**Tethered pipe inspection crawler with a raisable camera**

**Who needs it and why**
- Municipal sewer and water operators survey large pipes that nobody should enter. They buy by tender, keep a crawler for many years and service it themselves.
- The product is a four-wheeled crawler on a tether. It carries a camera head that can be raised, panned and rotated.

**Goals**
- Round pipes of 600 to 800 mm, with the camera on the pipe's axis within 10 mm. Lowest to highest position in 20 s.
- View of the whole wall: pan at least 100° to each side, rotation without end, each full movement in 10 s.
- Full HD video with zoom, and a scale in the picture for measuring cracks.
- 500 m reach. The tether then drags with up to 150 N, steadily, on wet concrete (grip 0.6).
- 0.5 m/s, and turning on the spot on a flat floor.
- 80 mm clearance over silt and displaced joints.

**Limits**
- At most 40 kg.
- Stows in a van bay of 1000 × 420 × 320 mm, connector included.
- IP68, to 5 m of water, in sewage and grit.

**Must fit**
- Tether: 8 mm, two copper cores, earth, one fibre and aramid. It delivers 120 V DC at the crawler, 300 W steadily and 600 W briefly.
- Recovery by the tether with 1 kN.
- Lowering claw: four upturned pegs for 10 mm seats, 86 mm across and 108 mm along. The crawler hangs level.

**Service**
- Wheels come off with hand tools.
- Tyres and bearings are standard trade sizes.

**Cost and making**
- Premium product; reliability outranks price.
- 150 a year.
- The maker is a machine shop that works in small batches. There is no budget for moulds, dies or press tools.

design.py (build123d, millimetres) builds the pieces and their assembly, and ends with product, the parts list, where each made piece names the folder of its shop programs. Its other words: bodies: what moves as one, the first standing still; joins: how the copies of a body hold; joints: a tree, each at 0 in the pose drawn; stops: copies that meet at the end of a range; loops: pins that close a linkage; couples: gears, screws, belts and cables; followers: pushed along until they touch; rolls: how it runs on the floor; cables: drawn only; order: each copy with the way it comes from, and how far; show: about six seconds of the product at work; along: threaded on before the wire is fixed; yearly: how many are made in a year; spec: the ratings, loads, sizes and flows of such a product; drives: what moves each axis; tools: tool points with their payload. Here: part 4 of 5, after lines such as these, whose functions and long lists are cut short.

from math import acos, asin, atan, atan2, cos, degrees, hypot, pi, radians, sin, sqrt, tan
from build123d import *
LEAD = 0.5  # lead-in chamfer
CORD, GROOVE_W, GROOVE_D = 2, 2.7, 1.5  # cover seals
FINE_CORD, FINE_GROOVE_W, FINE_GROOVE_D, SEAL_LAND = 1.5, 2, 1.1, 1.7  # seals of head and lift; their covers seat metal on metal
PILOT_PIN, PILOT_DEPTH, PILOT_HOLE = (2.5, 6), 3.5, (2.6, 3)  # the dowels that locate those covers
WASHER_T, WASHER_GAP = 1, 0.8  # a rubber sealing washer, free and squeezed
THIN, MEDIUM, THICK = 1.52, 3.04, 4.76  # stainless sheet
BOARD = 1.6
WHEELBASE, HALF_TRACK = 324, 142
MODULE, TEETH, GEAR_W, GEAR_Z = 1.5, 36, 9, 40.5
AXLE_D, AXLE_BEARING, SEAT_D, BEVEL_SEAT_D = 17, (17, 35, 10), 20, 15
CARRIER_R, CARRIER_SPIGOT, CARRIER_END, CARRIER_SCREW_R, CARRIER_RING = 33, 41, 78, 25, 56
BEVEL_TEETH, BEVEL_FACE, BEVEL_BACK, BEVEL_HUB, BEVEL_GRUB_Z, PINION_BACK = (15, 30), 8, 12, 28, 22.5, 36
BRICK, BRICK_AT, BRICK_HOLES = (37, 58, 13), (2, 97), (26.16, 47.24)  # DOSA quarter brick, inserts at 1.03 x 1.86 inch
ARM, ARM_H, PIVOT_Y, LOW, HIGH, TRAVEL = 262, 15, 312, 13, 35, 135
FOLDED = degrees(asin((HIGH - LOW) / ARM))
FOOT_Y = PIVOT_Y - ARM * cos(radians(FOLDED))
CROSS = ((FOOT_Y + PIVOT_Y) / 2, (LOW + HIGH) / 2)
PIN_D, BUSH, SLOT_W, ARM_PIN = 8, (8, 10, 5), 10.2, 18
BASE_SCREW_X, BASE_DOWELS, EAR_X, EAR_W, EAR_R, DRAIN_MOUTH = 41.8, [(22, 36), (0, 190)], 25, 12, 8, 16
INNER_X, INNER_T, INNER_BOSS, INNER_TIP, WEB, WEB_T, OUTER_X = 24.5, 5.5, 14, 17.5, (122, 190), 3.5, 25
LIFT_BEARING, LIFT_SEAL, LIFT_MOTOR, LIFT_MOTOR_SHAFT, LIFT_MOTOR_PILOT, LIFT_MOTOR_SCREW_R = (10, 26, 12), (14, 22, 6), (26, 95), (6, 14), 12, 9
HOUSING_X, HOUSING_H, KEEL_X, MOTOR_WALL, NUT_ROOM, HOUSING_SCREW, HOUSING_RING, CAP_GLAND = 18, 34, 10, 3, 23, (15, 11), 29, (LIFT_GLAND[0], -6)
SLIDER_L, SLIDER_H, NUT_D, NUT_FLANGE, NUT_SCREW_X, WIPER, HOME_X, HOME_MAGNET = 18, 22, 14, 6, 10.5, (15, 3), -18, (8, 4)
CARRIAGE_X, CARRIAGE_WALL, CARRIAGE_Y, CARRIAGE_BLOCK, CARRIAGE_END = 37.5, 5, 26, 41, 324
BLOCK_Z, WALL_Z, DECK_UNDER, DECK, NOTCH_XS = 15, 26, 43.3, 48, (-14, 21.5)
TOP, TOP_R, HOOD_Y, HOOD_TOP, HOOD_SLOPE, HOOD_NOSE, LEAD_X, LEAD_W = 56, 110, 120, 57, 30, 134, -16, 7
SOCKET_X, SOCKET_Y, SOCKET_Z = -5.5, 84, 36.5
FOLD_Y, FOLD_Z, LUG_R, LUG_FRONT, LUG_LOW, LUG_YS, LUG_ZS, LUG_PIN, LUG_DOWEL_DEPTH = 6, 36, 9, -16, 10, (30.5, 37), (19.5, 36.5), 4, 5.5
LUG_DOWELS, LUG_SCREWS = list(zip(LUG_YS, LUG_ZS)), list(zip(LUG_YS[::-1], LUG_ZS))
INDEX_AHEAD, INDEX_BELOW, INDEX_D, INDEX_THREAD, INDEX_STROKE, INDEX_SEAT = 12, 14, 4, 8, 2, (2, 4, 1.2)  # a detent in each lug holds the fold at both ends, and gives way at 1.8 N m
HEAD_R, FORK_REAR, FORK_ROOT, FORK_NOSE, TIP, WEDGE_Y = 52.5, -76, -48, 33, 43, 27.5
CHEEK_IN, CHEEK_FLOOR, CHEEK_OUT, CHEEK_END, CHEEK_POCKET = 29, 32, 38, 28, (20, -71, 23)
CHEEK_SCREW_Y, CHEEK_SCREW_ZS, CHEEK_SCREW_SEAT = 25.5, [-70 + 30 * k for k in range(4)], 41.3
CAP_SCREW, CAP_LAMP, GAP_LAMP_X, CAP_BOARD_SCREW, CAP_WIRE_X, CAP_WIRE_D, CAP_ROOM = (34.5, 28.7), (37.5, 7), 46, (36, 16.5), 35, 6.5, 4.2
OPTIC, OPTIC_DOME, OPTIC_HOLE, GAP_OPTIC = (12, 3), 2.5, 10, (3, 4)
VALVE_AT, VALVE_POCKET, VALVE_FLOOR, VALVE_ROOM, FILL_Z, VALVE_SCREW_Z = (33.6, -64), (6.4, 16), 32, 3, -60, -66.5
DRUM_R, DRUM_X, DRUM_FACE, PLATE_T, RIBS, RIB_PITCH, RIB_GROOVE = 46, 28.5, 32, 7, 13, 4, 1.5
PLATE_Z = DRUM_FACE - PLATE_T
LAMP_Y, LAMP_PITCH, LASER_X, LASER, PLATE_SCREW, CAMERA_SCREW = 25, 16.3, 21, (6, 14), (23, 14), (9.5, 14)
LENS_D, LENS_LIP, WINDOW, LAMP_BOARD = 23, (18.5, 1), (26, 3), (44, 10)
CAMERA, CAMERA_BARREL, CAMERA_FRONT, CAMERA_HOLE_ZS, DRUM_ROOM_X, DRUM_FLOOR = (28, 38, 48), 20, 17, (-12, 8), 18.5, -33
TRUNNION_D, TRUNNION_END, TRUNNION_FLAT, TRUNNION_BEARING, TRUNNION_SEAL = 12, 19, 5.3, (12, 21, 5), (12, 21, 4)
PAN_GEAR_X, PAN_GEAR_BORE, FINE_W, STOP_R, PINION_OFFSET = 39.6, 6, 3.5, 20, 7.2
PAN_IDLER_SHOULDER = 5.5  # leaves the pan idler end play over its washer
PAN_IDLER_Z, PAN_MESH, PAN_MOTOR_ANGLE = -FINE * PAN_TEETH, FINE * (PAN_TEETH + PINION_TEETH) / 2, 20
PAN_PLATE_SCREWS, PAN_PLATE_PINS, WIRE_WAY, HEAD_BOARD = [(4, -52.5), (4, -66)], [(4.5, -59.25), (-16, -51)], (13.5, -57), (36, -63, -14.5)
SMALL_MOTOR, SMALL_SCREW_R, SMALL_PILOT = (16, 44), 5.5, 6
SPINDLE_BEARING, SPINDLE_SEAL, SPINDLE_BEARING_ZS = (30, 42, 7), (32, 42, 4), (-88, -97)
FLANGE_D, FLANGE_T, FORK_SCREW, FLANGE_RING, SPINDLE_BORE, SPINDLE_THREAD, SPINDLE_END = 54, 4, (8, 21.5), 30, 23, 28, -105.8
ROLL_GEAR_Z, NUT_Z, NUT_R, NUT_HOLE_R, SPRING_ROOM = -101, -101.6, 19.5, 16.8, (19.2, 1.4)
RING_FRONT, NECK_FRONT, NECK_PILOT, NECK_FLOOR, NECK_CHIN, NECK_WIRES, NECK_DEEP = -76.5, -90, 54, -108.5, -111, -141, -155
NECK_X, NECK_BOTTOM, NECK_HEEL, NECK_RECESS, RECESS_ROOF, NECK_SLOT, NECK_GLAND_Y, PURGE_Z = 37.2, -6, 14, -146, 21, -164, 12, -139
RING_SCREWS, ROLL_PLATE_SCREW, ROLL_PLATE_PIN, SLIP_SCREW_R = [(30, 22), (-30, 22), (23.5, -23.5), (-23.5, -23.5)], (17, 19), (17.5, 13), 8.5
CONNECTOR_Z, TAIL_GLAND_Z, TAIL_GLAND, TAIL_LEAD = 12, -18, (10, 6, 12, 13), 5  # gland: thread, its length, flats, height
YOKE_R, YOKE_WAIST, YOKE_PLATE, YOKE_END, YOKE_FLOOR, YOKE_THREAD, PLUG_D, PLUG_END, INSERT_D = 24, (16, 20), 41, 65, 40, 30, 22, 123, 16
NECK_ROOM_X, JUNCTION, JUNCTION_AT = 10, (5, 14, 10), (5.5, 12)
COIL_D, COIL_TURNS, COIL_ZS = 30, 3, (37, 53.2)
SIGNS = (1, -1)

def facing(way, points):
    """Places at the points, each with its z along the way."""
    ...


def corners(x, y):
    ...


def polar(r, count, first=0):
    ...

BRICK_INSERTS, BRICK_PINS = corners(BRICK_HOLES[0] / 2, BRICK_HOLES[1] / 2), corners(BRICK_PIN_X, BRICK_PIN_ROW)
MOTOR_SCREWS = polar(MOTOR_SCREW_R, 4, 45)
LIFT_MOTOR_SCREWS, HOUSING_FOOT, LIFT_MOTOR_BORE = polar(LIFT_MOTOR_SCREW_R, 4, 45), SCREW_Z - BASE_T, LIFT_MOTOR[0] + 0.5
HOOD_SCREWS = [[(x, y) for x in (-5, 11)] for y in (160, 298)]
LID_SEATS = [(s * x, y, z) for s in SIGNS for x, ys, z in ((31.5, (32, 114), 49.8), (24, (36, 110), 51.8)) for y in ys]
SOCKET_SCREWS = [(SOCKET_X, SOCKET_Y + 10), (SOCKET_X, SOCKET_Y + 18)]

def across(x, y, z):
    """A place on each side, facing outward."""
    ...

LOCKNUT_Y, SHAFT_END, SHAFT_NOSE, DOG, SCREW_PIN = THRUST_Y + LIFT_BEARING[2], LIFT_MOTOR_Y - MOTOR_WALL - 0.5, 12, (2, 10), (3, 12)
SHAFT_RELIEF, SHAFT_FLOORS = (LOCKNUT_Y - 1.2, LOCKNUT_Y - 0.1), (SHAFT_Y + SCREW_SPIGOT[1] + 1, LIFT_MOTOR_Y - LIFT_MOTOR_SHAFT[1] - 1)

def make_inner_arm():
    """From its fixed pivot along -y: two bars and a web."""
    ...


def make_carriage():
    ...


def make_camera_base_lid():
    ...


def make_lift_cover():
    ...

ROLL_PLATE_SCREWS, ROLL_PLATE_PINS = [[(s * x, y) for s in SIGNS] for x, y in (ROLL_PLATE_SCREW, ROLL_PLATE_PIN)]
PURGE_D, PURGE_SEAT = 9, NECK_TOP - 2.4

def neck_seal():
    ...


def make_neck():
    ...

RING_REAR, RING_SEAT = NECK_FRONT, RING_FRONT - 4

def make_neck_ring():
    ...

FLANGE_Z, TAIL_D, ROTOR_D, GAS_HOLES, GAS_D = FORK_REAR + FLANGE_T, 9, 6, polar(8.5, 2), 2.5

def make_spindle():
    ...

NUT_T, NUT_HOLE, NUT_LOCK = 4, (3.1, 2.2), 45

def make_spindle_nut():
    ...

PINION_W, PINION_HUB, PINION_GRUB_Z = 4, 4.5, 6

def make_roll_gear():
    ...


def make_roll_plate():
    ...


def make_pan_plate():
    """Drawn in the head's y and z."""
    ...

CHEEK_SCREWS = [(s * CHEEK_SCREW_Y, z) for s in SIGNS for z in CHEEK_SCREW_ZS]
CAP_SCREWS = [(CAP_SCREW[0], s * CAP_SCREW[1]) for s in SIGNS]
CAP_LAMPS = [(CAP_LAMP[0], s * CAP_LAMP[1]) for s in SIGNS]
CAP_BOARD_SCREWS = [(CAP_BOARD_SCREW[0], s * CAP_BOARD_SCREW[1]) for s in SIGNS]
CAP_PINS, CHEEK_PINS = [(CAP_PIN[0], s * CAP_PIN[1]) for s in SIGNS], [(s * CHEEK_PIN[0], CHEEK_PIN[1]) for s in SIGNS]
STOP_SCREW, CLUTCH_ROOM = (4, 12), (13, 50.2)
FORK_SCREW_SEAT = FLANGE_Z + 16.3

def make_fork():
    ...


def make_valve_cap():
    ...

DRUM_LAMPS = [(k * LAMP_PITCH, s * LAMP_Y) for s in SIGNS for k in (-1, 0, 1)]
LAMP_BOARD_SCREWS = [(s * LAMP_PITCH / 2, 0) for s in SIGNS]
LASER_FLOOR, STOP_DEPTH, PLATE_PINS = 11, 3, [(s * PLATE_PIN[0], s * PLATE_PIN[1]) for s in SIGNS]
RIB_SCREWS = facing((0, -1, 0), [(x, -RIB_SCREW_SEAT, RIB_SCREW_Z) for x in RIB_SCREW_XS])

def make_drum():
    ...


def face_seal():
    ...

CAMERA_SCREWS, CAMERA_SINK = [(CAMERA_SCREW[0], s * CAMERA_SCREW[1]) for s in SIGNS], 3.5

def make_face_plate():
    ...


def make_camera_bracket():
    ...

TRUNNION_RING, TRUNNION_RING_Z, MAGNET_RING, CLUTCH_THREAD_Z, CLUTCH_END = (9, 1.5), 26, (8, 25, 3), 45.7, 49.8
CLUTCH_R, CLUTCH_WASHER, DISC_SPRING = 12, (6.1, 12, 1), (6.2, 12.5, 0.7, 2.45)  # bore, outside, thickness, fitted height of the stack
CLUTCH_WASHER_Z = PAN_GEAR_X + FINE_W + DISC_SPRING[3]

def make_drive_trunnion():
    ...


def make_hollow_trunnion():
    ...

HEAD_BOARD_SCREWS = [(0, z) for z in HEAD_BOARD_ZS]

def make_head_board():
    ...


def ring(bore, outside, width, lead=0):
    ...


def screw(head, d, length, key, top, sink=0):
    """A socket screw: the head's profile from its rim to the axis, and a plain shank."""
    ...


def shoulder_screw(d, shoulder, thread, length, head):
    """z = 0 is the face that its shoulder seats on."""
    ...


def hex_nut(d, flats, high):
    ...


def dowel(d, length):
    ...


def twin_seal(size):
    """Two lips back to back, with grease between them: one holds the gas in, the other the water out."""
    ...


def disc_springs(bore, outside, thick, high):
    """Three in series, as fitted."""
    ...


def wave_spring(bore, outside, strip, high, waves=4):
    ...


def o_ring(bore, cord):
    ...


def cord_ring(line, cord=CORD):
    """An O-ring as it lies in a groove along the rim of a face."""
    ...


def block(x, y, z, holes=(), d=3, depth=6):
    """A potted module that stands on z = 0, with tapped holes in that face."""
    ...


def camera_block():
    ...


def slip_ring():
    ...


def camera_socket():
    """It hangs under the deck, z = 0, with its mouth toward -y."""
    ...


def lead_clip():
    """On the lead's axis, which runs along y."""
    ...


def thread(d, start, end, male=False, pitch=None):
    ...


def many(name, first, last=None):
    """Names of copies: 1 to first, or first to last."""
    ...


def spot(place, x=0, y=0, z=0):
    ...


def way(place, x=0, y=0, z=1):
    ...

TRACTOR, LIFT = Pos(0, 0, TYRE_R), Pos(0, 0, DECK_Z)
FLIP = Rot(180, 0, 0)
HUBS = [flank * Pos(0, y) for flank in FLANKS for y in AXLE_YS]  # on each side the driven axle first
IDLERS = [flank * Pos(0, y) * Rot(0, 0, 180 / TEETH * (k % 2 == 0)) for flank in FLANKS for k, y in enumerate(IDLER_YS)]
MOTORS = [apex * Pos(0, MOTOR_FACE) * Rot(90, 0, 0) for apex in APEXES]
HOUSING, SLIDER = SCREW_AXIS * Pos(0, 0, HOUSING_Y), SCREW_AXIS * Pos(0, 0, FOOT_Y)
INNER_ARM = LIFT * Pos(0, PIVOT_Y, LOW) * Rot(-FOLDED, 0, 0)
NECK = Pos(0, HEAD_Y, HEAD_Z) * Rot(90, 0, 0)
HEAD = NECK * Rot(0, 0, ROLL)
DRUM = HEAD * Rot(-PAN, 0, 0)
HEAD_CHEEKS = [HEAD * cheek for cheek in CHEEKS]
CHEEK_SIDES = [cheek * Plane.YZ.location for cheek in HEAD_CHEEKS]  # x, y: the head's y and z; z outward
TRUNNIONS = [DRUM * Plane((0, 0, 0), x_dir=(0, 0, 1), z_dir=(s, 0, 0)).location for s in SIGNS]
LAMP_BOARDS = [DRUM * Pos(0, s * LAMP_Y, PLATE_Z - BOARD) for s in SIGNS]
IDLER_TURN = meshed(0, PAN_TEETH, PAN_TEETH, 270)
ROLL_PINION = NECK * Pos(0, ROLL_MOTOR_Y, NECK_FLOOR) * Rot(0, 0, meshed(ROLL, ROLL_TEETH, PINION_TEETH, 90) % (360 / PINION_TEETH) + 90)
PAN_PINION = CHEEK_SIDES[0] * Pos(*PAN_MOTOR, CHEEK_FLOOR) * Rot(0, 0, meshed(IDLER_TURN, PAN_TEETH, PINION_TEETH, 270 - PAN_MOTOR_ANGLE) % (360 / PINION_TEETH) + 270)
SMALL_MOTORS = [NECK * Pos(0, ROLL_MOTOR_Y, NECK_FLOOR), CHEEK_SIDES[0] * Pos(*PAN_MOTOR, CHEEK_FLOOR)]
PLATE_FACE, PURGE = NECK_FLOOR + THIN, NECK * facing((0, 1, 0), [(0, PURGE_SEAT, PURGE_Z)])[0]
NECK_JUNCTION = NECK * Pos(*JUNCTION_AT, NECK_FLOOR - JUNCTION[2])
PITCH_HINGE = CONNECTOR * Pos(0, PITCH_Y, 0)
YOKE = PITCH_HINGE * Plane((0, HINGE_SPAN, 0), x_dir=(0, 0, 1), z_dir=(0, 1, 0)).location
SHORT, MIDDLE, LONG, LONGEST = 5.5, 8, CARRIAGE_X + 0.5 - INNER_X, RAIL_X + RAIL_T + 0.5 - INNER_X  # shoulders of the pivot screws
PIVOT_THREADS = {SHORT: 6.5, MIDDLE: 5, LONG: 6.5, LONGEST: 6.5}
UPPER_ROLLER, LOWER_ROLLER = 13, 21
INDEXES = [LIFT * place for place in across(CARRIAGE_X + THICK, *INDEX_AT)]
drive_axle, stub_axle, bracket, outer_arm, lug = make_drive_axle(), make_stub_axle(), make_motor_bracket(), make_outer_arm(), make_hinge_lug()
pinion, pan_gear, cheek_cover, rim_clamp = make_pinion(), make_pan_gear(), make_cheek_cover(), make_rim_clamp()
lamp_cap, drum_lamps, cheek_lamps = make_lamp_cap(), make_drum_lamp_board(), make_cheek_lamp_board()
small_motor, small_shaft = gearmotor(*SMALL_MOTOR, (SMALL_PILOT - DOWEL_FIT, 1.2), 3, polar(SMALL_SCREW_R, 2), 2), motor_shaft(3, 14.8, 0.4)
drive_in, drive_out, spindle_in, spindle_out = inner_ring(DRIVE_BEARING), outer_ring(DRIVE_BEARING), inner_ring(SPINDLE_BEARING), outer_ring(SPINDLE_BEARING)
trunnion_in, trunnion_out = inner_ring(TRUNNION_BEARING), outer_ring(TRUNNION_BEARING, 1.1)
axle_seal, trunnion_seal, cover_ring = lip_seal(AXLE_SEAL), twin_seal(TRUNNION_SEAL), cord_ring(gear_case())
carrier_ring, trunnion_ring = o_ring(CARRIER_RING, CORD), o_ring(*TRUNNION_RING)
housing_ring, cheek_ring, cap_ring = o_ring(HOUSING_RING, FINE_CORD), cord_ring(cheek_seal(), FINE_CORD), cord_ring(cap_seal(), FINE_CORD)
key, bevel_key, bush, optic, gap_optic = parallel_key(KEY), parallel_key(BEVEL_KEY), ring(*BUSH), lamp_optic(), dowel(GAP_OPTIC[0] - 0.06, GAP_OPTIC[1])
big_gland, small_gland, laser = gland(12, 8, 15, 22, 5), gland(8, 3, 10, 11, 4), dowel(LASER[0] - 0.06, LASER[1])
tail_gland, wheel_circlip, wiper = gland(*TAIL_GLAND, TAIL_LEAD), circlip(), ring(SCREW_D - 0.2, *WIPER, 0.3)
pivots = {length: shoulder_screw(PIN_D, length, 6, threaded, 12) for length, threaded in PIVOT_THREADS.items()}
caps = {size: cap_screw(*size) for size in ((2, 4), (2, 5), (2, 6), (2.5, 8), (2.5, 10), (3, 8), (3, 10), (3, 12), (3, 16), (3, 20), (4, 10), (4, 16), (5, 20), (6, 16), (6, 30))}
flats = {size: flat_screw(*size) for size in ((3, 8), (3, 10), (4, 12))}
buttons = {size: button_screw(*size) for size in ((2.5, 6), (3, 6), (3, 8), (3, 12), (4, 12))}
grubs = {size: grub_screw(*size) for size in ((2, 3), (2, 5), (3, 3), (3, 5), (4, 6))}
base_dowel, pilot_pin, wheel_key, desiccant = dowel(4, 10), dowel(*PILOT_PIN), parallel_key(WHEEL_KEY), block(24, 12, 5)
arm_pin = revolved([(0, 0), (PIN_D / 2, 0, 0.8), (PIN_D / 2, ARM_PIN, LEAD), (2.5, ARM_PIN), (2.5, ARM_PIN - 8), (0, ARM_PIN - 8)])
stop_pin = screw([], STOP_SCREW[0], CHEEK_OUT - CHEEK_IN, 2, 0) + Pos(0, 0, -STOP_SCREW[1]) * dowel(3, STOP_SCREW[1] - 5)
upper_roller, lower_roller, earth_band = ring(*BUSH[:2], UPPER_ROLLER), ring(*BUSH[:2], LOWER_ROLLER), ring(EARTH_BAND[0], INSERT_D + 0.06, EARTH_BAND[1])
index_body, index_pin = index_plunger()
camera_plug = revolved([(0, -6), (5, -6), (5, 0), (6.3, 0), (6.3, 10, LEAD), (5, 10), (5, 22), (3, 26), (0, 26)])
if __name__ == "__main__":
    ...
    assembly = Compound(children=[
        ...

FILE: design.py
        *[SLIDER * Pos(0, 0, z) * wiper for z in (-SLIDER_L / 2 - NUT_FLANGE, SLIDER_L / 2 - WIPER[1])],  # Screw wiper
        INNER_ARM * make_inner_arm(),  # Inner arm-1
        *[LIFT * Pos(x, *CROSS) * Rot(FOLDED, 0, 0) * Plane.YZ.location * outer_arm for x in (OUTER_X, -OUTER_X - THICK)],  # Outer arm
        *[LIFT * place * arm_pin for place in across(EAR_X + EAR_W - ARM_PIN, PIVOT_Y, LOW)],  # Arm pin
        *[LIFT * place * bush for at in ((INNER_X - BUSH[2], PIVOT_Y, LOW), (OUTER_X + THICK - BUSH[2], *CROSS), (OUTER_X + THICK - BUSH[2], FOOT_Y, LOW),
                                         (CARRIAGE_X - BUSH[2], PIVOT_Y, HIGH), (CARRIAGE_X + THICK - BUSH[2], FOLD_Y, FOLD_Z)) for place in across(*at)],  # Lift bush
        *[LIFT * place * pivots[SHORT] for at in ((INNER_X, *CROSS), (NECK_X, FOLD_Y, FOLD_Z)) for place in across(*at)],  # Pivot screw
        *[LIFT * place * pivots[MIDDLE] for place in across(OUTER_X + THICK, PIVOT_Y, HIGH)],  # Carriage pivot screw
        *[LIFT * place * pivots[LONG] for place in across(INNER_X, FOOT_Y, HIGH)],  # Upper guide screw
        *[LIFT * place * pivots[LONGEST] for place in across(INNER_X, FOOT_Y, LOW)],  # Lower guide screw
        *[LIFT * place * upper_roller for place in across(INNER_X + LONG - UPPER_ROLLER - 0.25, FOOT_Y, HIGH)],  # Upper roller
        *[LIFT * place * lower_roller for place in across(INNER_X + LONGEST - LOWER_ROLLER - 0.25, FOOT_Y, LOW)],  # Lower roller
        LIFT * make_carriage(),  # Carriage-1
        LIFT * make_camera_base_lid(),  # Camera base lid-1
        *[LIFT * Pos(*at) * buttons[3, 6] for at in LID_SEATS if abs(at[0]) > 30],  # Camera base screw
        *[LIFT * Pos(*at) * buttons[3, 8] for at in LID_SEATS if abs(at[0]) < 30],  # Camera base long screw
        LIFT * make_lift_cover(),  # Lift cover-1
        LIFT * Pos(LEAD_X, HOOD_SCREWS[1][0][1], COIL_ZS[1]) * lead_clip(),  # Lead clip-1
        *[LIFT * Pos(x, y, DECK_UNDER) * FLIP * flats[3, 10] for x, y in HOOD_SCREWS[0]],  # Lift cover front screw
        *[LIFT * Pos(x, y, HOOD_TOP - 1.4) * buttons[3, 12] for x, y in HOOD_SCREWS[1]],  # Lift cover screw
        LIFT * Pos(SOCKET_X, SOCKET_Y, DECK_UNDER) * camera_socket(),  # Camera socket-1
        *[LIFT * Pos(x, y, DECK) * flats[3, 8] for x, y in SOCKET_SCREWS],  # Socket screw
        LIFT * Pos(SOCKET_X, SOCKET_Y, SOCKET_Z) * Rot(90, 0, 0) * camera_plug,  # Camera plug-1
        *[LIFT * Pos(x, 0, 0) * Plane.YZ.location * lug for x in (CARRIAGE_X, -CARRIAGE_X - THICK)],  # Hinge lug
        *[LIFT * place * buttons[4, 12] for at in LUG_SCREWS for place in across(CARRIAGE_X + THICK, *at)],  # Lug screw
        *[LIFT * place * base_dowel for at in LUG_DOWELS for place in across(CARRIAGE_X - LUG_DOWEL_DEPTH, *at)],  # Lug dowel
        *[place * index_body for place in INDEXES],  # Index plunger
        *[place * index_pin for place in INDEXES],  # Index pin

        NECK * make_neck(),  # Neck-1
        PURGE * Pos(0, 0, -(WASHER_T - WASHER_GAP) / 2) * ring(4, PURGE_D, WASHER_T),  # Purge washer-1
        PURGE * Pos(0, 0, WASHER_GAP) * screw([(4.3, 0), (4.3, 1.5, 0.5)], 4, 5, 2.5, 1.5),  # Purge screw-1
        NECK_JUNCTION * block(*JUNCTION),  # Neck connector-1
        NECK * Pos(0, 0, NECK_FLOOR) * make_roll_plate(),  # Roll plate-1
        *[NECK * Pos(x, y, PLATE_FACE) * buttons[3, 6] for x, y in ROLL_PLATE_SCREWS],  # Roll plate screw
        NECK * Pos(0, 0, PLATE_FACE) * slip_ring(),  # Slip ring-1
        NECK * Pos(0, 0, PLATE_FACE + 10.1) * dowel(ROTOR_D, FLANGE_Z - PLATE_FACE - 10.1),  # Slip ring rotor-1
        NECK * Pos(0, 0, FLANGE_Z - 5) * ring(ROTOR_D - 0.2, TAIL_D + 0.2, 5, LEAD),  # Rotor sleeve-1
        *[NECK * Pos(s * SLIP_SCREW_R, 0, PLATE_FACE + 1.5) * caps[2, 4] for s in SIGNS],  # Slip ring screw
        NECK * Pos(-9.5, 21.5, PLATE_FACE) * block(4, 3, 3),  # Roll zero sensor-1
        *[place * small_motor for place in SMALL_MOTORS],  # Head motor
        *[place * small_shaft for place in (ROLL_PINION, PAN_PINION)],  # Head motor shaft
        *[place * Pos(s * SMALL_SCREW_R, 0, THIN) * caps[2, 5] for place in SMALL_MOTORS for s in SIGNS],  # Head motor screw
        *[place * Pos(0, 0, PINION_OFFSET) * pinion for place in (ROLL_PINION, PAN_PINION)],  # Pinion
        *[place * across(4.1, 0, PINION_OFFSET + PINION_GRUB_Z)[0] * grubs[2, 3] for place in (ROLL_PINION, PAN_PINION)],  # Pinion set screw
        NECK * Pos(0, 0, NECK_FRONT - FINE_GROOVE_D / 2) * cord_ring(neck_seal(), FINE_CORD),  # Neck O-ring-1
        NECK * make_neck_ring(),  # Neck ring-1
        *[NECK * Pos(x, y, RING_SEAT) * caps[3, 16] for x, y in RING_SCREWS],  # Ring screw
        *[NECK * Pos(0, 0, z) * spindle_out for z in SPINDLE_BEARING_ZS],  # Spindle bearing outer ring
        *[NECK * Pos(0, 0, z) * spindle_in for z in SPINDLE_BEARING_ZS],  # Spindle bearing inner ring
        NECK * Pos(0, 0, RING_FRONT - 0.4) * FLIP * twin_seal(SPINDLE_SEAL),  # Spindle seal-1
        HEAD * make_spindle(),  # Spindle-1
        HEAD * Pos(0, 0, ROLL_GEAR_Z) * make_roll_gear(),  # Roll gear-1
        HEAD * Pos(0, 0, NUT_Z - 0.1) * wave_spring(30.4, 38, 0.6, ROLL_GEAR_Z + SPRING_ROOM[1] - NUT_Z + 0.2),  # Roll clutch spring-1
        HEAD * Pos(0, 0, NUT_Z) * make_spindle_nut(),  # Spindle nut-1
        HEAD * Rot(0, 0, NUT_LOCK) * across(SPINDLE_THREAD / 2 + 5, 0, NUT_Z - NUT_T / 2)[0] * grubs[2, 5],  # Nut set screw-1
        HEAD * Pos(0, NUT_HOLE_R, NUT_Z - NUT_T + 0.2) * dowel(3, 2),  # Zero magnet-1
        HEAD * Pos(0, 0, FLANGE_Z - GROOVE_D / 2) * o_ring(FLANGE_RING, CORD),  # Flange O-ring-1

        HEAD * make_fork(),  # Fork-1
        *[HEAD * Pos(x, y, FORK_SCREW_SEAT) * caps[3, 20] for x, y in corners(*FORK_SCREW)],  # Fork screw
        HEAD * facing((0, 1, 0), [(VALVE_AT[0], VALVE_FLOOR, FILL_Z)])[0] * screw([(2.9, 0), (2.9, 2.5, 0.3)], 4, 7, 2.5, 2.5),  # Head valve-1
        HEAD * make_valve_cap(),  # Valve cap-1
        HEAD * facing((0, 1, 0), [(VALVE_AT[0], VALVE_FLOOR + VALVE_ROOM, VALVE_SCREW_Z)])[0] * caps[2, 6],  # Valve cap screw-1
        *[side * Pos(0, 0, CHEEK_IN + 0.1) * trunnion_seal for side in CHEEK_SIDES],  # Trunnion seal
        *[side * Pos(0, 0, CHEEK_OUT - TRUNNION_BEARING[2]) * trunnion_out for side in CHEEK_SIDES],  # Trunnion bearing outer ring
        *[side * Pos(0, 0, CHEEK_OUT - TRUNNION_BEARING[2]) * trunnion_in for side in CHEEK_SIDES],  # Trunnion bearing inner ring
        CHEEK_SIDES[0] * Pos(0, -STOP_R, CHEEK_OUT) * stop_pin,  # Stop pin-1
        *[place * pilot_pin for place in [side * Pos(y, z, CHEEK_OUT - PILOT_DEPTH) for side in CHEEK_SIDES for y, z in CHEEK_PINS]
          + [cheek * Pos(x, y, FORK_NOSE - PILOT_DEPTH) for cheek in HEAD_CHEEKS for x, y in CAP_PINS] + [DRUM * Pos(x, y, PLATE_Z - PILOT_DEPTH) for x, y in PLATE_PINS]],  # Cover dowel
        *[place * pilot_pin for place in [NECK * Pos(x, y, NECK_FLOOR - PILOT_DEPTH) for x, y in ROLL_PLATE_PINS]
          + [CHEEK_SIDES[0] * Pos(y, z, CHEEK_FLOOR - PILOT_DEPTH) for y, z in PAN_PLATE_PINS]],  # Plate dowel
        CHEEK_SIDES[0] * Pos(0, 0, CHEEK_FLOOR) * make_pan_plate(),  # Pan plate-1
        *[CHEEK_SIDES[0] * Pos(y, z, CHEEK_FLOOR + THIN) * buttons[3, 6] for y, z in PAN_PLATE_SCREWS],  # Pan plate screw
        *[CHEEK_SIDES[0] * Pos(0, z, PAN_GEAR_X) * Rot(0, 0, turn) * pan_gear for z, turn in ((0, 0), (PAN_IDLER_Z, IDLER_TURN))],  # Pan gear
        CHEEK_SIDES[0] * Pos(0, PAN_IDLER_Z, CHEEK_OUT) * ring(6.4, 12, PAN_GEAR_X - CHEEK_OUT),  # Idler washer-1
        CHEEK_SIDES[0] * Pos(0, PAN_IDLER_Z, CHEEK_OUT) * shoulder_screw(6, PAN_IDLER_SHOULDER, 4, 4, 10),  # Idler screw-1
        TRUNNIONS[0] * Pos(0, 0, PAN_GEAR_X + FINE_W) * disc_springs(*DISC_SPRING),  # Pan clutch spring-1
        TRUNNIONS[0] * Pos(0, 0, CLUTCH_WASHER_Z) * ring(*CLUTCH_WASHER),  # Pan clutch washer-1
        TRUNNIONS[0] * Pos(0, 0, CLUTCH_WASHER_Z + CLUTCH_WASHER[2]) * hex_nut(6, 10, 3),  # Pan clutch nut-1
        CHEEK_SIDES[1] * Pos(0, 0, CHEEK_OUT) * make_head_board(),  # Head board-1
        *[CHEEK_SIDES[1] * Pos(x, y, CHEEK_OUT + BOARD) * caps[2, 5] for x, y in HEAD_BOARD_SCREWS],  # Head board screw
        *[side * Pos(0, 0, CHEEK_OUT + FINE_GROOVE_D / 2) * cheek_ring for side in CHEEK_SIDES],  # Cheek O-ring
        *[cheek * cheek_cover for cheek in HEAD_CHEEKS],  # Cheek cover
        *[side * Pos(y, z, CHEEK_SCREW_SEAT) * caps[3, 8] for side in CHEEK_SIDES for y, z in CHEEK_SCREWS],  # Cheek screw
        *[cheek * Pos(0, 0, FORK_NOSE) * cheek_lamps for cheek in HEAD_CHEEKS],  # Cheek lamp board
        *[cheek * Pos(x, y, FORK_NOSE + BOARD) * caps[2, 5] for cheek in HEAD_CHEEKS for x, y in CAP_BOARD_SCREWS],  # Cheek lamp screw
        *[cheek * Pos(0, 0, FORK_NOSE + FINE_GROOVE_D / 2) * cap_ring for cheek in HEAD_CHEEKS],  # Cap O-ring
        *[cheek * lamp_cap for cheek in HEAD_CHEEKS],  # Lamp cap
        *[cheek * Pos(x, y, TIP - 3.2) * caps[3, 12] for cheek in HEAD_CHEEKS for x, y in CAP_SCREWS],  # Lamp cap screw
        *[cheek * Pos(GAP_LAMP_X, 0, TIP - GAP_OPTIC[1]) * gap_optic for cheek in HEAD_CHEEKS],  # Gap lamp optic
        *[place * optic for place in [cheek * Pos(x, y, TIP - OPTIC[1]) for cheek in HEAD_CHEEKS for x, y in CAP_LAMPS]
          + [DRUM * Pos(x, y, DRUM_FACE - OPTIC[1]) for x, y in DRUM_LAMPS]],  # Lamp optic

        DRUM * make_drum(),  # Drum-1
        *[DRUM * place * caps[2, 4] for place in RIB_SCREWS],  # Blanking screw
        TRUNNIONS[0] * make_drive_trunnion(),  # Drive trunnion-1
        TRUNNIONS[1] * make_hollow_trunnion(),  # Hollow trunnion-1
        *[place * Pos(0, 0, TRUNNION_RING_Z) * trunnion_ring for place in TRUNNIONS],  # Trunnion O-ring
        *[DRUM * Pos(s * LASER_X, 0, TRUNNION_FLAT + 5) * grubs[3, 5] for s in SIGNS],  # Trunnion set screw
        TRUNNIONS[1] * Pos(0, 0, PAN_GEAR_X) * ring(*MAGNET_RING),  # Pan angle magnet-1
        DRUM * Pos(0, 0, PLATE_Z + FINE_GROOVE_D / 2) * cord_ring(face_seal(), FINE_CORD),  # Face O-ring-1
        DRUM * make_face_plate(),  # Face plate-1
        *[DRUM * Pos(x, y, DRUM_FACE - 3.2) * caps[3, 10] for x, y in corners(*PLATE_SCREW)],  # Face screw
        DRUM * Pos(0, 0, PLATE_Z) * ring(0, WINDOW[0] - 0.1, WINDOW[1], 0.3),  # Lens window-1
        *[DRUM * Pos(s * LASER_X, 0, DRUM_FACE - 1 - LASER[1]) * laser for s in SIGNS],  # Laser
        *[place * drum_lamps for place in LAMP_BOARDS],  # Drum lamp board
        *[place * Pos(x, y) * FLIP * caps[2, 4] for place in LAMP_BOARDS for x, y in LAMP_BOARD_SCREWS],  # Drum lamp screw
        DRUM * make_camera_bracket(),  # Camera bracket-1
        DRUM * camera_block(),  # Camera-1
        *[DRUM * across(CAMERA[0] / 2 + 2.5, s * 10, z)[0] * buttons[2.5, 6] for s in SIGNS for z in CAMERA_HOLE_ZS],  # Camera screw
        *[DRUM * Pos(x, y, DRUM_FACE - CAMERA_SINK) * caps[2.5, 10] for x, y in CAMERA_SCREWS],  # Camera bracket screw
    ])


# ================================================================ product
def made(name, material, finish, *threads, **more):
    return {name: {"folder": name.lower().replace(" ", "_"), "material": material, "finish": finish, **({"threads": list(threads)} if threads else {}), **more}}


def bought(names, what, *threads, **more):
    return {name: {"bought": what, **({"threads": list(threads)} if threads else {}), **more} for name in names.split(", ")}


def screws(names, what):
    return bought(names, what, material=STAINLESS, finish=STEEL)


def pivot(names, shoulder):
    return bought(names, f"low-head shoulder screw 8 x {shoulder:g}, M6, A4-70, with locking patch", thread(6, (0, 0, 0), (0, 0, -PIVOT_THREADS[shoulder]), True),
                  material=STAINLESS, finish=STEEL)


def seal(names, what):
    return bought(names, what, material=NBR, finish=RUBBER)


def put(copies, toward=None, travel=30, **more):
    """A step of the order."""
    return {"put": [copies] if isinstance(copies, str) else copies, **({"from": list(toward), "travel": travel} if toward else {}), **more}


def group(name, *steps):
    return {"group": name, "steps": list(steps)}


def bearing(name, k):
    return [f"{name} bearing outer ring-{k}", f"{name} bearing inner ring-{k}"]


def minus(v):
    return [-x for x in v]


ALU, BRASS, STAINLESS, FREE_STAINLESS, GEAR_STEEL, NBR = "aluminium 6061-T6", "brass C360", "stainless steel 304", "stainless steel 303", "case-hardening steel 16MnCr5", "rubber NBR"
SHAFT_STEEL = "stainless steel 420"
STEEL, NICKEL, RUBBER, PALE, GREY, TITAN = "stainless steel", "nickel", "black rubber", "#c9d1d1 anodised aluminium", "#8d9c9e anodised aluminium", "#b9aea5 anodised aluminium"
X, Y, Z = (1, 0, 0), (0, 1, 0), (0, 0, 1)
FORWARD, PAN_AXIS, LENS = way(HEAD), way(HEAD, 1, 0, 0), way(DRUM)
WHEELS = ["right front wheel", "right rear wheel", "left rear wheel", "left front wheel"]
SIDE_NAMES = ["right", "left"]
AXLES = ["Drive axle-1", "Stub axle-1", "Drive axle-2", "Stub axle-2"]

pieces = {
    **made("Hull", BRASS, NICKEL), **made("Lid", BRASS, NICKEL), **made("Side cover", BRASS, NICKEL),
    **made("Seal carrier", FREE_STAINLESS, STEEL), **made("Drive axle", SHAFT_STEEL, STEEL), **made("Stub axle", SHAFT_STEEL, STEEL),
    **made("Axle gear", GEAR_STEEL, "steel"), **made("Idler gear", GEAR_STEEL, "steel"), **made("Idler pin", "steel C45", "steel"), **made("Motor bracket", ALU, "aluminium"),
    **made("Extension", ALU, "aluminium"), **made("Guard ring", ALU, "aluminium"), **made("Wheel washer", FREE_STAINLESS, STEEL),
    **made("Rim half", "aluminium 5052-H32", "#44484c anodised aluminium"), **made("Inner rim half", "aluminium 5052-H32", "#44484c anodised aluminium"),
    **made("Rim clamp", ALU, "#44484c anodised aluminium"), **made("Rim backing", ALU, "#44484c anodised aluminium"),
    **made("Gear guard", "PA12", "black plastic"),
    **made("Connector fork", FREE_STAINLESS, STEEL), **made("Connector link", FREE_STAINLESS, STEEL),
    **made("Connector yoke", FREE_STAINLESS, STEEL, thread(YOKE_THREAD, (0, 0, YOKE_END), (0, 0, YOKE_PLATE + 3), True, 1.5)), **made("Plug sleeve", FREE_STAINLESS, STEEL),
    **made("Locking nut", BRASS, NICKEL, thread(YOKE_THREAD, (0, 0, YOKE_END - 14), (0, 0, YOKE_END - 2), False, 1.5)),
    **made("Lift base", ALU, "aluminium"), **made("Lift housing", ALU, GREY), **made("Housing cap", STAINLESS, STEEL), **made("Seal cover", ALU, GREY),
    **made("Lift shaft", SHAFT_STEEL, STEEL, thread(LIFT_BEARING[0], (0, 0, SHAFT_END), (0, 0, SHAFT_RELIEF[1]), True, 0.75)),
    **made("Slider", ALU, GREY), **made("Inner arm", ALU, GREY), **made("Outer arm", STAINLESS, STEEL), **made("Carriage", ALU, PALE),
    **made("Camera base lid", ALU, "#d6cfae anodised aluminium"), **made("Lift cover", ALU, GREY), **made("Hinge lug", STAINLESS, STEEL),
    **made("Neck", ALU, PALE), **made("Neck ring", ALU, "#9a8b7c anodised aluminium"), **made("Roll plate", STAINLESS, STEEL),
    **made("Spindle", SHAFT_STEEL, STEEL, thread(SPINDLE_THREAD, (0, 0, SPINDLE_END), (0, 0, NUT_Z - 0.9), True, 1)),
    **made("Spindle nut", BRASS, "brass", thread(SPINDLE_THREAD, (0, 0, -NUT_T), (0, 0, 0), False, 1)),
    **made("Roll gear", BRASS, "brass"), **made("Pan gear", BRASS, "brass"), **made("Pinion", FREE_STAINLESS, STEEL),
    **made("Fork", ALU, TITAN), **made("Valve cap", "PA12", "black plastic"), **made("Pan plate", STAINLESS, STEEL), **made("Cheek cover", ALU, "#b4c0c2 anodised aluminium"),
    **made("Lamp cap", ALU, "#cdc5bb anodised aluminium"),
    **made("Drum", ALU, "#bfa595 anodised aluminium"), **made("Face plate", ALU, "#a3aead anodised aluminium"),
    **made("Camera bracket", ALU, "aluminium"), **made("Drive trunnion", SHAFT_STEEL, STEEL, thread(6, (0, 0, CLUTCH_END), (0, 0, CLUTCH_THREAD_Z), True, 0.75)),
    **made("Hollow trunnion", SHAFT_STEEL, STEEL),
    **made("Inlet board", "FR4", "green"), **made("Drive board", "FR4", "green"), **made("Control board", "FR4", "green"), **made("Head board", "FR4", "green"),
    **made("Drum lamp board", "FR4", "white"), **made("Cheek lamp board", "FR4", "white"),

    **bought("Tyre", "pneumatic tyre 4.10/3.50-4, diamond tread", material="rubber NR", finish="#2c2e33 rubber", grams=1000),
    **bought("Inner tube", "inner tube 4.10/3.50-4 with angled valve", material="rubber", finish=RUBBER, grams=170),
    **bought("Wheel motor, Wheel motor shaft", "DC motor 32 mm, 36 V 90 W, graphite brushes, with encoder and 79:1 gearhead, 8 N m, 14 peak", finish="steel"),
    **bought("Lift motor, Lift motor shaft", "DC motor 26 mm, 36 V 60 W, graphite brushes, with encoder and 35:1 gearhead, 1.6 N m at 280 rpm, cross-drilled shaft", finish="steel"),
    **bought("Head motor, Head motor shaft", "DC motor 16 mm, 12 V 2 W, with 157:1 gearhead and encoder", finish="steel"),
    **bought("Bevel wheel", "bevel gear m1.5, 30 teeth, hardened, bore 15 with keyway", thread(4, (-BEVEL_HUB / 2, 0, BEVEL_GRUB_Z), (-BEVEL_SEAT_D / 2, 0, BEVEL_GRUB_Z)), material=GEAR_STEEL, finish="blackened steel"),
    **bought("Bevel pinion", "bevel gear m1.5, 15 teeth, hardened, bore 8, keyway in the ground hub only", material=GEAR_STEEL, finish="blackened steel"),
    **bought("Lead screw, Lead nut", "lead screw Tr10x2, stainless, end turned to 7 and cross-drilled, hex socket in the tip, with flanged bronze nut, recessed for a wiper"),
    **seal("Screw wiper", "thread-form wiper for Tr10x2, 15 x 3, NBR"),
    **bought("Axle bearing outer ring, Axle bearing inner ring", "BEARING 6003"), **bought("Idler bearing outer ring, Idler bearing inner ring", "BEARING 6000"),
    **bought("Drive bearing outer ring, Drive bearing inner ring", "double-row angular contact ball bearing 3003-2RS, 17 x 35 x 14, C0 5.4 kN", material="bearing steel 100Cr6", finish="steel"),
    **bought("Lift bearing outer ring, Lift bearing inner ring", "double-row angular contact ball bearing 3000-2RS, 10 x 26 x 12", material="bearing steel 100Cr6", finish="steel"),
    **bought("Pinion bearing outer ring, Pinion bearing inner ring", "BEARING 6903"),
    **bought("Spindle bearing outer ring, Spindle bearing inner ring", "thin-section ball bearing 6806-2Z, 30 x 42 x 7", material="bearing steel 100Cr6", finish="steel"),
    **bought("Trunnion bearing outer ring, Trunnion bearing inner ring", "flanged ball bearing F6801-2Z, 12 x 21 x 5", material="bearing steel 100Cr6", finish="steel"),
    **bought("Lift bush, Connector bush", "polymer plain bush 8 x 10 x 5", material="acetal (POM)", finish="#d9c36a plastic"),
    **bought("Upper roller", f"polymer plain bush 8 x 10 x {UPPER_ROLLER}", material="acetal (POM)", finish="black plastic"),
    **bought("Lower roller", f"polymer plain bush 8 x 10 x {LOWER_ROLLER}", material="acetal (POM)", finish="black plastic"),
    **seal("Axle seal", "radial shaft seal 17 x 28 x 5 NBR"), **seal("Lift seal", "double-acting twin-lip shaft seal 14 x 22 x 6 NBR"),
    **seal("Spindle seal", "double-acting twin-lip shaft seal 32 x 42 x 4 NBR"), **seal("Trunnion seal", "double-acting twin-lip shaft seal 12 x 21 x 4 NBR"),
    **seal("Lid O-ring", "O-ring 298 x 2 NBR"), **seal("Cover O-ring", "O-ring 288 x 2 NBR"), **seal("Carrier O-ring", f"ORING {CARRIER_RING}x{CORD}"),
    **seal("Flange O-ring", f"ORING {FLANGE_RING}x{CORD}"), **seal("Trunnion O-ring", "ORING 9x1.5"), **seal("Plug O-ring", "ORING 18.5x2"),
    **seal("Bend relief", "bend relief boot for 8 mm cable"),
    **seal("Housing O-ring", f"ORING {HOUSING_RING}x{FINE_CORD}"), **seal("Neck O-ring", "O-ring 69 x 1.5 NBR"), **seal("Cheek O-ring", "O-ring 85 x 1.5 NBR"),
    **seal("Cap O-ring", "O-ring 34 x 1.5 NBR"), **seal("Face O-ring", "O-ring 74 x 1.5 NBR"),
    **seal("Rotor sleeve", "rubber sleeve 5.8 x 9.2 x 5"), **seal("Purge washer", "sealing washer 4 x 9 x 1 NBR"),
    **bought("Purge screw", "low-head screw plug M4 x 5, A4", thread(4, (0, 0, 0), (0, 0, -5), True), material=STAINLESS, finish=STEEL),
    **bought("Key", "parallel key DIN 6885 A 5 x 5 x 14", material="steel C45", finish="steel"), **bought("Bevel key", "parallel key DIN 6885 A 5 x 5 x 16", material="steel C45", finish="steel"),
    **bought("Motor key", "parallel key DIN 6885 A 3 x 3 x 14", material="steel C45", finish="steel"), **bought("Wheel key", "parallel key DIN 6885 A 5 x 5 x 20", material=STAINLESS, finish=STEEL),
    **bought("Converter", "isolated DC/DC converter, quarter brick, 120 V to 36 V 600 W, constant-current limit", finish="black plastic", grams=80),
    **bought("Brake resistor", "thick-film power resistor TO-247, 10 ohm 140 W, insulated base", finish="black plastic", grams=7),
    **bought("Wheel circlip", "internal circlip DIN 472 24 x 1.2, stainless", material="stainless spring steel 301", finish=STEEL, flexible=True),
    **bought("Fibre transceiver", "fibre transceiver module for HD video and data, LC receptacle, 5 V 3 W", finish="aluminium", grams=50),

    **bought("Camera", "zoom camera block, Full HD, 10x, autofocus, 12 V 3.5 W", *[thread(2.5, (14, s * 10, z), (9, s * 10, z)) for s in SIGNS for z in CAMERA_HOLE_ZS], finish="black plastic", grams=75),
    **bought("Laser", "sealed laser module 6 x 14, 5 V 1 mW", finish="brass", grams=2),
    **bought("Lens window", "sapphire window 26 x 3", material="glass", finish="clear"),
    **bought("Lamp optic", "domed LED optic 12 mm, frosted", material="glass", finish="#fff6d8 plastic"), **bought("Gap lamp optic", "light guide 3 x 4", material="glass", finish="clear"),
    **bought("Slip ring, Slip ring rotor", "capsule slip ring 12.5 mm, 12 ways 2 A, HD video", finish="black plastic", grams=6),
    **bought("Neck connector", "keyed 12-way wire-to-wire connector, 2 A", finish="white plastic", grams=1),
    **bought("Roll zero sensor", "potted Hall switch, 5 V", finish="black plastic"), **bought("Zero magnet", "MAGNET 3x2"),
    **bought("Lift home switch", "potted Hall switch, 5 V, 3 mT", finish="black plastic"), **bought("Home magnet", "MAGNET 8x4"),
    **bought("Pan angle magnet", "diametric ring magnet 8 x 25 x 3", finish=NICKEL, grams=10),
    **bought("Camera socket", "sealed 12-way camera socket, keyed", *[thread(3, (0, y - SOCKET_Y, 0), (0, y - SOCKET_Y, -5)) for _, y in SOCKET_SCREWS],
             thread(10, (0, 0, SOCKET_Z - DECK_UNDER), (0, 7, SOCKET_Z - DECK_UNDER), False, 1), finish=STEEL, grams=25),
    **bought("Camera plug", "sealed 12-way camera plug, keyed, with locking sleeve", thread(10, (0, 0, 0), (0, 0, -6), True, 1), finish=STEEL, grams=15),
    **bought("Tether socket insert, Socket earth band", "keyed hybrid socket insert, 2 power contacts 8 A, fibre, and a leading earth contact with its band to the shell", finish="black plastic", grams=5),
    **bought("Tether plug insert, Plug earth band", "keyed hybrid plug insert, 2 shrouded power contacts 8 A, fibre, and a leading earth contact with its band to the shell", finish="black plastic", grams=6),
    **bought("Tether anchor", "epoxy potting resin, poured round the tether's fanned-out aramid", finish="black plastic", grams=5),
    **bought("Earth lug", "ring terminal M3 with tooth washer", material="copper", finish="copper"),
    **bought("Heat pad", "self-adhesive thermal gap pad 16 x 20 x 3.5", material="silicone", finish="grey rubber"), **seal("Lead clip", "self-adhesive rubber clip for 5 mm cable"),
    **bought("Gland", "GLAND M12", finish=NICKEL), **bought("Small gland", "cable gland M8 x 1, IP68", thread(8, (0, 0, 0), (0, 0, -3), True, 1), material=BRASS, finish=NICKEL),
    **bought("Tail gland", "cable gland M10 x 1, IP68", thread(TAIL_GLAND[0], (0, 0, 0), (0, 0, -TAIL_GLAND[1]), True, 1), material=BRASS, finish=NICKEL),
    **bought("Hull valve", "gas fill valve M8 x 1 with cap and sealing ring", thread(8, (0, 0, 0), (0, 0, -8), True, 1), material=BRASS, finish="brass"),
    **bought("Head valve", "gas fill valve M4 with sealing ring", thread(4, (0, 0, 0), (0, 0, -7), True), material=BRASS, finish="brass"),
    **bought("Lowering eye", "eye bolt DIN 580 M8, A4", thread(8, (0, 0, 0), (0, 0, -13), True), material=STAINLESS, finish=STEEL),
    **bought("Desiccant", "self-adhesive silica gel pack", finish="white plastic", grams=2),
    **bought("Index plunger, Index pin", "spring plunger M8 x 0.75, cone-pointed detent pin 4, stroke 2, 35 N, stainless", material=STAINLESS, finish=STEEL),
    **bought("Roll clutch spring", "wave spring 30.4 x 38 x 0.6, stainless, 2.7 free, 250 N at 2 high", material="stainless spring steel 301", finish=STEEL, flexible=True),
    **bought("Pan clutch spring", "three disc springs DIN 2093 A 12.5 in series, stainless, 3 free, 550 N at 2.45 high", material="stainless spring steel 301", finish=STEEL, flexible=True),
    **bought("Arm pin", "pull-out dowel ISO 8735 8 x 18, with M5 inside, A4", material=STAINLESS, finish=STEEL),
    **bought("Stop pin", "dog-point set screw M4 x 12, A4", thread(STOP_SCREW[0], (0, 0, 0), (0, 0, CHEEK_IN - CHEEK_OUT), True), material=STAINLESS, finish=STEEL),
    **bought("Face screw", "self-sealing socket screw M3 x 10, A4, with an O-ring in its head", thread(3, (0, 0, 0), (0, 0, -10), True), material=STAINLESS, finish=STEEL),
    **bought("Camera bracket screw", "self-sealing socket screw M2.5 x 10, A4, with an O-ring in its head", thread(2.5, (0, 0, 0), (0, 0, -10), True), material=STAINLESS, finish=STEEL),
    **bought("Idler screw", f"low-head shoulder screw 6 x {PAN_IDLER_SHOULDER:g}, M4, A4, with locking patch", thread(4, (0, 0, 0), (0, 0, -4), True), material=STAINLESS, finish=STEEL),
    **pivot("Pivot screw, Connector pivot screw", SHORT), **pivot("Carriage pivot screw", MIDDLE), **pivot("Upper guide screw", LONG), **pivot("Lower guide screw", LONGEST),
    **screws("Pan clutch nut", "ISO4035 M6x0.75"), **screws("Pan clutch washer", "shim washer DIN 988 6 x 12 x 1, A2"),
    **screws("Lead screw locknut", "ISO4035 M10x0.75"), **screws("Idler washer", "ISO7089 M6"),
    **screws("Base dowel, Bracket dowel, Lug dowel", "ISO2338 4x10"), **screws("Cover dowel, Plate dowel", "ISO2338 2.5x6"), **screws("Lead screw pin", "ISO2338 3x12"), **screws("Lift motor pin", "ISO2338 2x10"),
    **screws("Lid screw, Cover screw", "ISO10642 M4x12"), **screws("Carrier screw, Module screw, Lift cover front screw", "ISO10642 M3x10"),
    **screws("Housing screw, Socket screw", "ISO10642 M3x8"),
    **screws("Board screw, Inlet board screw, Earth screw, Camera base screw, Roll plate screw, Pan plate screw", "ISO7380 M3x6"), **screws("Camera base long screw, Guard screw", "ISO7380 M3x8"),
    **screws("Lift cover screw", "ISO7380 M3x12"), **screws("Lug screw", "ISO7380 M4x12"), **screws("Camera screw", "ISO7380 M2.5x6"),
    **screws("Valve cap screw", "ISO4762 M2x6"), **screws("Drum lamp screw, Slip ring screw, Blanking screw", "ISO4762 M2x4"), **screws("Head motor screw, Head board screw, Cheek lamp screw", "ISO4762 M2x5"),
    **screws("Lift motor screw", "ISO4762 M2.5x8"), **screws("Cheek screw", "ISO4762 M3x8"),
    **screws("Motor screw, Housing cap screw, Resistor screw", "ISO4762 M3x10"), **screws("Lamp cap screw, Lead nut screw", "ISO4762 M3x12"),
    **screws("Ring screw, Seal cover screw", "ISO4762 M3x16"), **screws("Fork screw", "ISO4762 M3x20"), **screws("Base screw", "ISO4762 M4x10"),
    **screws("Connector screw, Rim screw", "ISO4762 M5x20"), **screws("Wheel bolt", "ISO4762 M6x16"), **screws("Rim bolt", "ISO4762 M6x30"), **screws("Bracket screw", "ISO4762 M4x16"),
    **screws("Pinion set screw", "ISO4026 M2x3"), **screws("Nut set screw", "ISO4026 M2x5"), **screws("Trunnion set screw", "ISO4026 M3x5"),
    **screws("Bevel wheel set screw", "ISO4026 M4x6"), **screws("Resin screw", "ISO4026 M3x3"),
}
pieces["Wheel motor"].update(grams=560, threads=[thread(3, (x, y, 0), (x, y, -7)) for x, y in MOTOR_SCREWS])
pieces["Head motor"].update(grams=40, threads=[thread(2, (x, y, 0), (x, y, -5)) for x, y in polar(SMALL_SCREW_R, 2)])
pieces["Lift motor"].update(grams=280, threads=[thread(2.5, (x, y, 0), (x, y, -6)) for x, y in LIFT_MOTOR_SCREWS])
pieces["Index plunger"].update(threads=[thread(INDEX_THREAD, (0, 0, 0), (0, 0, 0.2 - THICK), True, 0.75)])
for band in ("Socket earth band", "Plug earth band"):
    pieces[band].update(material="phosphor bronze", finish="gold", grams=1, flexible=True)
pieces["Lead screw"].update(material=STAINLESS, finish=STEEL)
pieces["Lead nut"].update(material="phosphor bronze", finish="bronze")
for module, depth in (("Converter", BRICK[2]), ("Fibre transceiver", 6)):
    pieces[module]["threads"] = [thread(3, (x, y, 0), (x, y, depth)) for x, y in BRICK_INSERTS]

# Every screw, set screw and nut is set with thread lock; the lowering eye is shimmed so that it is tight with its ring fore and aft.
# The crawler is lowered level, onto its wheels, in the winch's claw, whose pegs take the four seats under the lid.
# Gears, shaft seals and the lead nut between its wipers are greased, and O-rings are laid in their grooves with grease. Hull and head are filled with dry gas at 0.5 bar, the tyres with air at 2 bar.
# Axles, spindle, trunnions and lift shaft are turned from quenched and tempered bar. Shoulder screws are of a range that is sold with any shoulder length.

# ---- bodies, joints and joins of the wheel drives
bodies, joins, joints, couples = {"hull": []}, [], [], []


def hinge(name, on, at, axis, moves=None, **more):
    joints.append({"name": name, "type": "hinge", "on": on, "moves": moves or name, "at": list(at), "axis": list(axis), **more})


def join(how, *pairs):
    joins.extend([a, b, how] for a, b in pairs)


HULL_BEARINGS = [bearing("Drive", 1), bearing("Axle", 5), bearing("Drive", 2), bearing("Axle", 6)]
for k, (wheel, hub, shaft, (outer, inner)) in enumerate(zip(WHEELS, HUBS, AXLES, HULL_BEARINGS), 1):
    bodies[wheel] = [shaft, inner, *[f"{name}-{k}" for name in ("Axle bearing inner ring", "Axle gear", "Extension", "Guard ring", "Key", "Wheel key", "Wheel washer", "Wheel bolt", "Wheel circlip",
                                                                "Rim backing", "Inner rim half", "Rim half", "Rim clamp", "Inner tube", "Tyre")],
                     f"Wheel washer-{k + 4}", *many("Rim bolt", 4 * k - 3, 4 * k), *many("Rim screw", 4 * k - 3, 4 * k)]
    hinge(wheel, "hull", spot(hub, z=HALF_TRACK), X)
    join("press", (outer, "Hull-1"), (inner, shaft), (f"Axle bearing inner ring-{k}", shaft), (f"Guard ring-{k}", f"Extension-{k}"),
         *[(f"Axle seal-{n}", f"Seal carrier-{k}") for n in (k, k + 4)], (f"Tyre-{k}", f"Inner rim half-{k}"), (f"Tyre-{k}", f"Rim half-{k}"))
    join("snap", (f"Wheel circlip-{k}", f"Extension-{k}"))
for k, side in enumerate(SIDE_NAMES, 1):
    driven, other = WHEELS[2 * k - 2], WHEELS[2 * k - 1]
    bodies[driven] += [f"Bevel wheel-{k}", f"Bevel key-{k}", f"Bevel wheel set screw-{k}"]
    bodies[f"{side} motor"] = [f"Wheel motor shaft-{k}", f"Bevel pinion-{k}", f"Motor key-{k}", f"Pinion bearing inner ring-{k}"]
    join("press", (f"Pinion bearing inner ring-{k}", f"Bevel pinion-{k}"), (f"Pinion bearing outer ring-{k}", f"Motor bracket-{k}"), (f"Bracket dowel-{k}", "Hull-1"))
    join("glue", (f"Bevel pinion-{k}", f"Wheel motor shaft-{k}"))  # retaining compound, so that reversing doesn't hammer the key
    hinge(f"{side} motor", "hull", spot(MOTORS[k - 1]), Y)
    couples.append({"follows": f"{side} motor", "drive": driven, "ratio": 2, "between": [f"Bevel pinion-{k}", f"Bevel wheel-{k}"]})
    train = [(driven, f"Axle gear-{2 * k - 1}")]
    for n in range(5 * k - 4, 5 * k + 1):
        name = f"{side} idler {n - 5 * k + 5}"
        bodies[name] = [f"Idler gear-{n}", f"Idler bearing outer ring-{n}"]
        hinge(name, "hull", spot(IDLERS[n - 1], z=GEAR_Z + GEAR_W / 2), X)
        join("press", (f"Idler pin-{n}", "Hull-1"), (f"Idler bearing inner ring-{n}", f"Idler pin-{n}"), (f"Idler bearing outer ring-{n}", f"Idler gear-{n}"))
        train.append((name, f"Idler gear-{n}"))
    train.append((other, f"Axle gear-{2 * k}"))
    couples += [{"follows": b[0], "drive": a[0], "ratio": -1, "between": [b[1], a[1]]} for a, b in zip(train, train[1:])]

# ---- connector, lift and head
# Roll gear and driven pan gear are slip clutches, which give at 1 and 0.74 N m at a greased friction of 0.12; they stand in the bodies that they drive
bodies.update({
    "connector link": ["Connector link-1", *many("Connector pivot screw", 4)],
    "connector": ["Connector yoke-1", "Connector bush-3", "Connector bush-4", "Tail gland-2", "Tether socket insert-1", "Tether plug insert-1", "Tether anchor-1", "Plug sleeve-1", "Plug O-ring-1",
                  "Socket earth band-1", "Plug earth band-1", "Locking nut-1", "Bend relief-1", *many("Resin screw", 2)],
    "lead screw": ["Lead screw-1", "Lead screw pin-1", "Lift shaft-1", "Lead screw locknut-1", "Lift motor shaft-1", "Lift motor pin-1", "Lift bearing inner ring-1"],
    "slider": ["Slider-1", "Lead nut-1", "Home magnet-1", *many("Lead nut screw", 2), *many("Screw wiper", 2), *many("Lower guide screw", 2), *many("Lower roller", 2)],
    "inner arm": ["Inner arm-1", *many("Lift bush", 2), *many("Pivot screw", 2), *many("Upper guide screw", 2), *many("Upper roller", 2)],
    "outer arms": [*many("Outer arm", 2), *many("Lift bush", 3, 6), *many("Carriage pivot screw", 2)],
    "carriage": ["Carriage-1", "Camera base lid-1", "Lift cover-1", "Lead clip-1", "Camera socket-1", "Camera plug-1", *many("Lug dowel", 4), *many("Lift bush", 7, 10), *many("Camera base screw", 4),
                 *many("Camera base long screw", 4), *many("Lug screw", 4), *[copy for name in ("Lift cover front screw", "Lift cover screw", "Socket screw", "Hinge lug", "Index plunger") for copy in many(name, 2)]],
    "left index pin": ["Index pin-1"], "right index pin": ["Index pin-2"],
    "neck": ["Neck-1", "Purge washer-1", "Purge screw-1", "Neck connector-1", "Small gland-2", "Roll plate-1", "Slip ring-1", "Roll zero sensor-1", "Head motor-1", "Neck O-ring-1", "Neck ring-1", "Spindle seal-1", *many("Pivot screw", 3, 4),
             *many("Ring screw", 4), *[copy for name in ("Roll plate screw", "Plate dowel", "Slip ring screw", "Head motor screw", "Spindle bearing outer ring") for copy in many(name, 2)]],
    "roll motor": ["Head motor shaft-1", "Pinion-1", "Pinion set screw-1"],
    "fork": ["Fork-1", "Spindle-1", "Roll gear-1", "Roll clutch spring-1", "Spindle nut-1", "Nut set screw-1", "Zero magnet-1", "Flange O-ring-1", "Slip ring rotor-1", "Rotor sleeve-1", "Head valve-1", "Valve cap-1", "Valve cap screw-1", "Stop pin-1",
             "Pan plate-1", "Head motor-2", "Idler washer-1", "Idler screw-1", "Head board-1", *many("Head motor screw", 3, 4), *many("Cheek screw", 16), *many("Cover dowel", 8), *many("Plate dowel", 3, 4),
             *[copy for name in ("Fork screw", "Cheek lamp screw", "Lamp cap screw", "Lamp optic") for copy in many(name, 4)],
             *[copy for name in ("Spindle bearing inner ring", "Trunnion seal", "Trunnion bearing outer ring", "Pan plate screw", "Head board screw", "Cheek O-ring", "Cheek cover",
                                 "Cheek lamp board", "Cap O-ring", "Lamp cap", "Gap lamp optic") for copy in many(name, 2)]],
    "pan motor": ["Head motor shaft-2", "Pinion-2", "Pinion set screw-2"], "pan idler": ["Pan gear-2"],
    "drum": ["Drum-1", "Drive trunnion-1", "Hollow trunnion-1", "Pan gear-1", "Pan clutch spring-1", "Pan clutch washer-1", "Pan clutch nut-1", "Pan angle magnet-1", "Face O-ring-1", "Face plate-1", "Lens window-1",
             "Camera bracket-1", "Camera-1", "Desiccant-2", *many("Cover dowel", 9, 10), *many("Lamp optic", 5, 10), *[copy for name in ("Face screw", "Drum lamp screw", "Camera screw") for copy in many(name, 4)],
             *[copy for name in ("Trunnion bearing inner ring", "Trunnion O-ring", "Trunnion set screw", "Laser", "Drum lamp board", "Camera bracket screw", "Blanking screw") for copy in many(name, 2)]],
})
hinge("connector pitch", "hull", spot(PITCH_HINGE), X, "connector link", range=[0, 90])
hinge("connector yaw", "connector link", spot(YOKE), Z, "connector", range=[-45, 45], holds_by="hand")
joints.append({"name": "lift", "type": "slide", "on": "hull", "moves": "slider", "at": spot(SLIDER), "axis": Y, "range": [0, TRAVEL]})
hinge("lead screw", "hull", spot(HOUSING), Y)
hinge("inner arm", "hull", spot(INNER_ARM), minus(X))
hinge("outer arms", "slider", spot(LIFT, 0, FOOT_Y, LOW), X)
hinge("carriage", "outer arms", spot(LIFT, 0, PIVOT_Y, HIGH), minus(X))
hinge("camera fold", "carriage", spot(LIFT, 0, FOLD_Y, FOLD_Z), minus(X), "neck", range=[0, 90], holds_by=["Index pin-1", "Neck-1"])
DETENTS = ["left index pin", "right index pin"]
joints += [{"name": name, "type": "slide", "on": "carriage", "moves": name, "at": spot(place), "axis": way(place), "range": [0, INDEX_STROKE]} for name, place in zip(DETENTS, INDEXES)]
hinge("head roll", "neck", spot(NECK, z=SPINDLE_BEARING_ZS[0]), FORWARD, "fork")
hinge("roll motor", "neck", spot(ROLL_PINION), FORWARD)
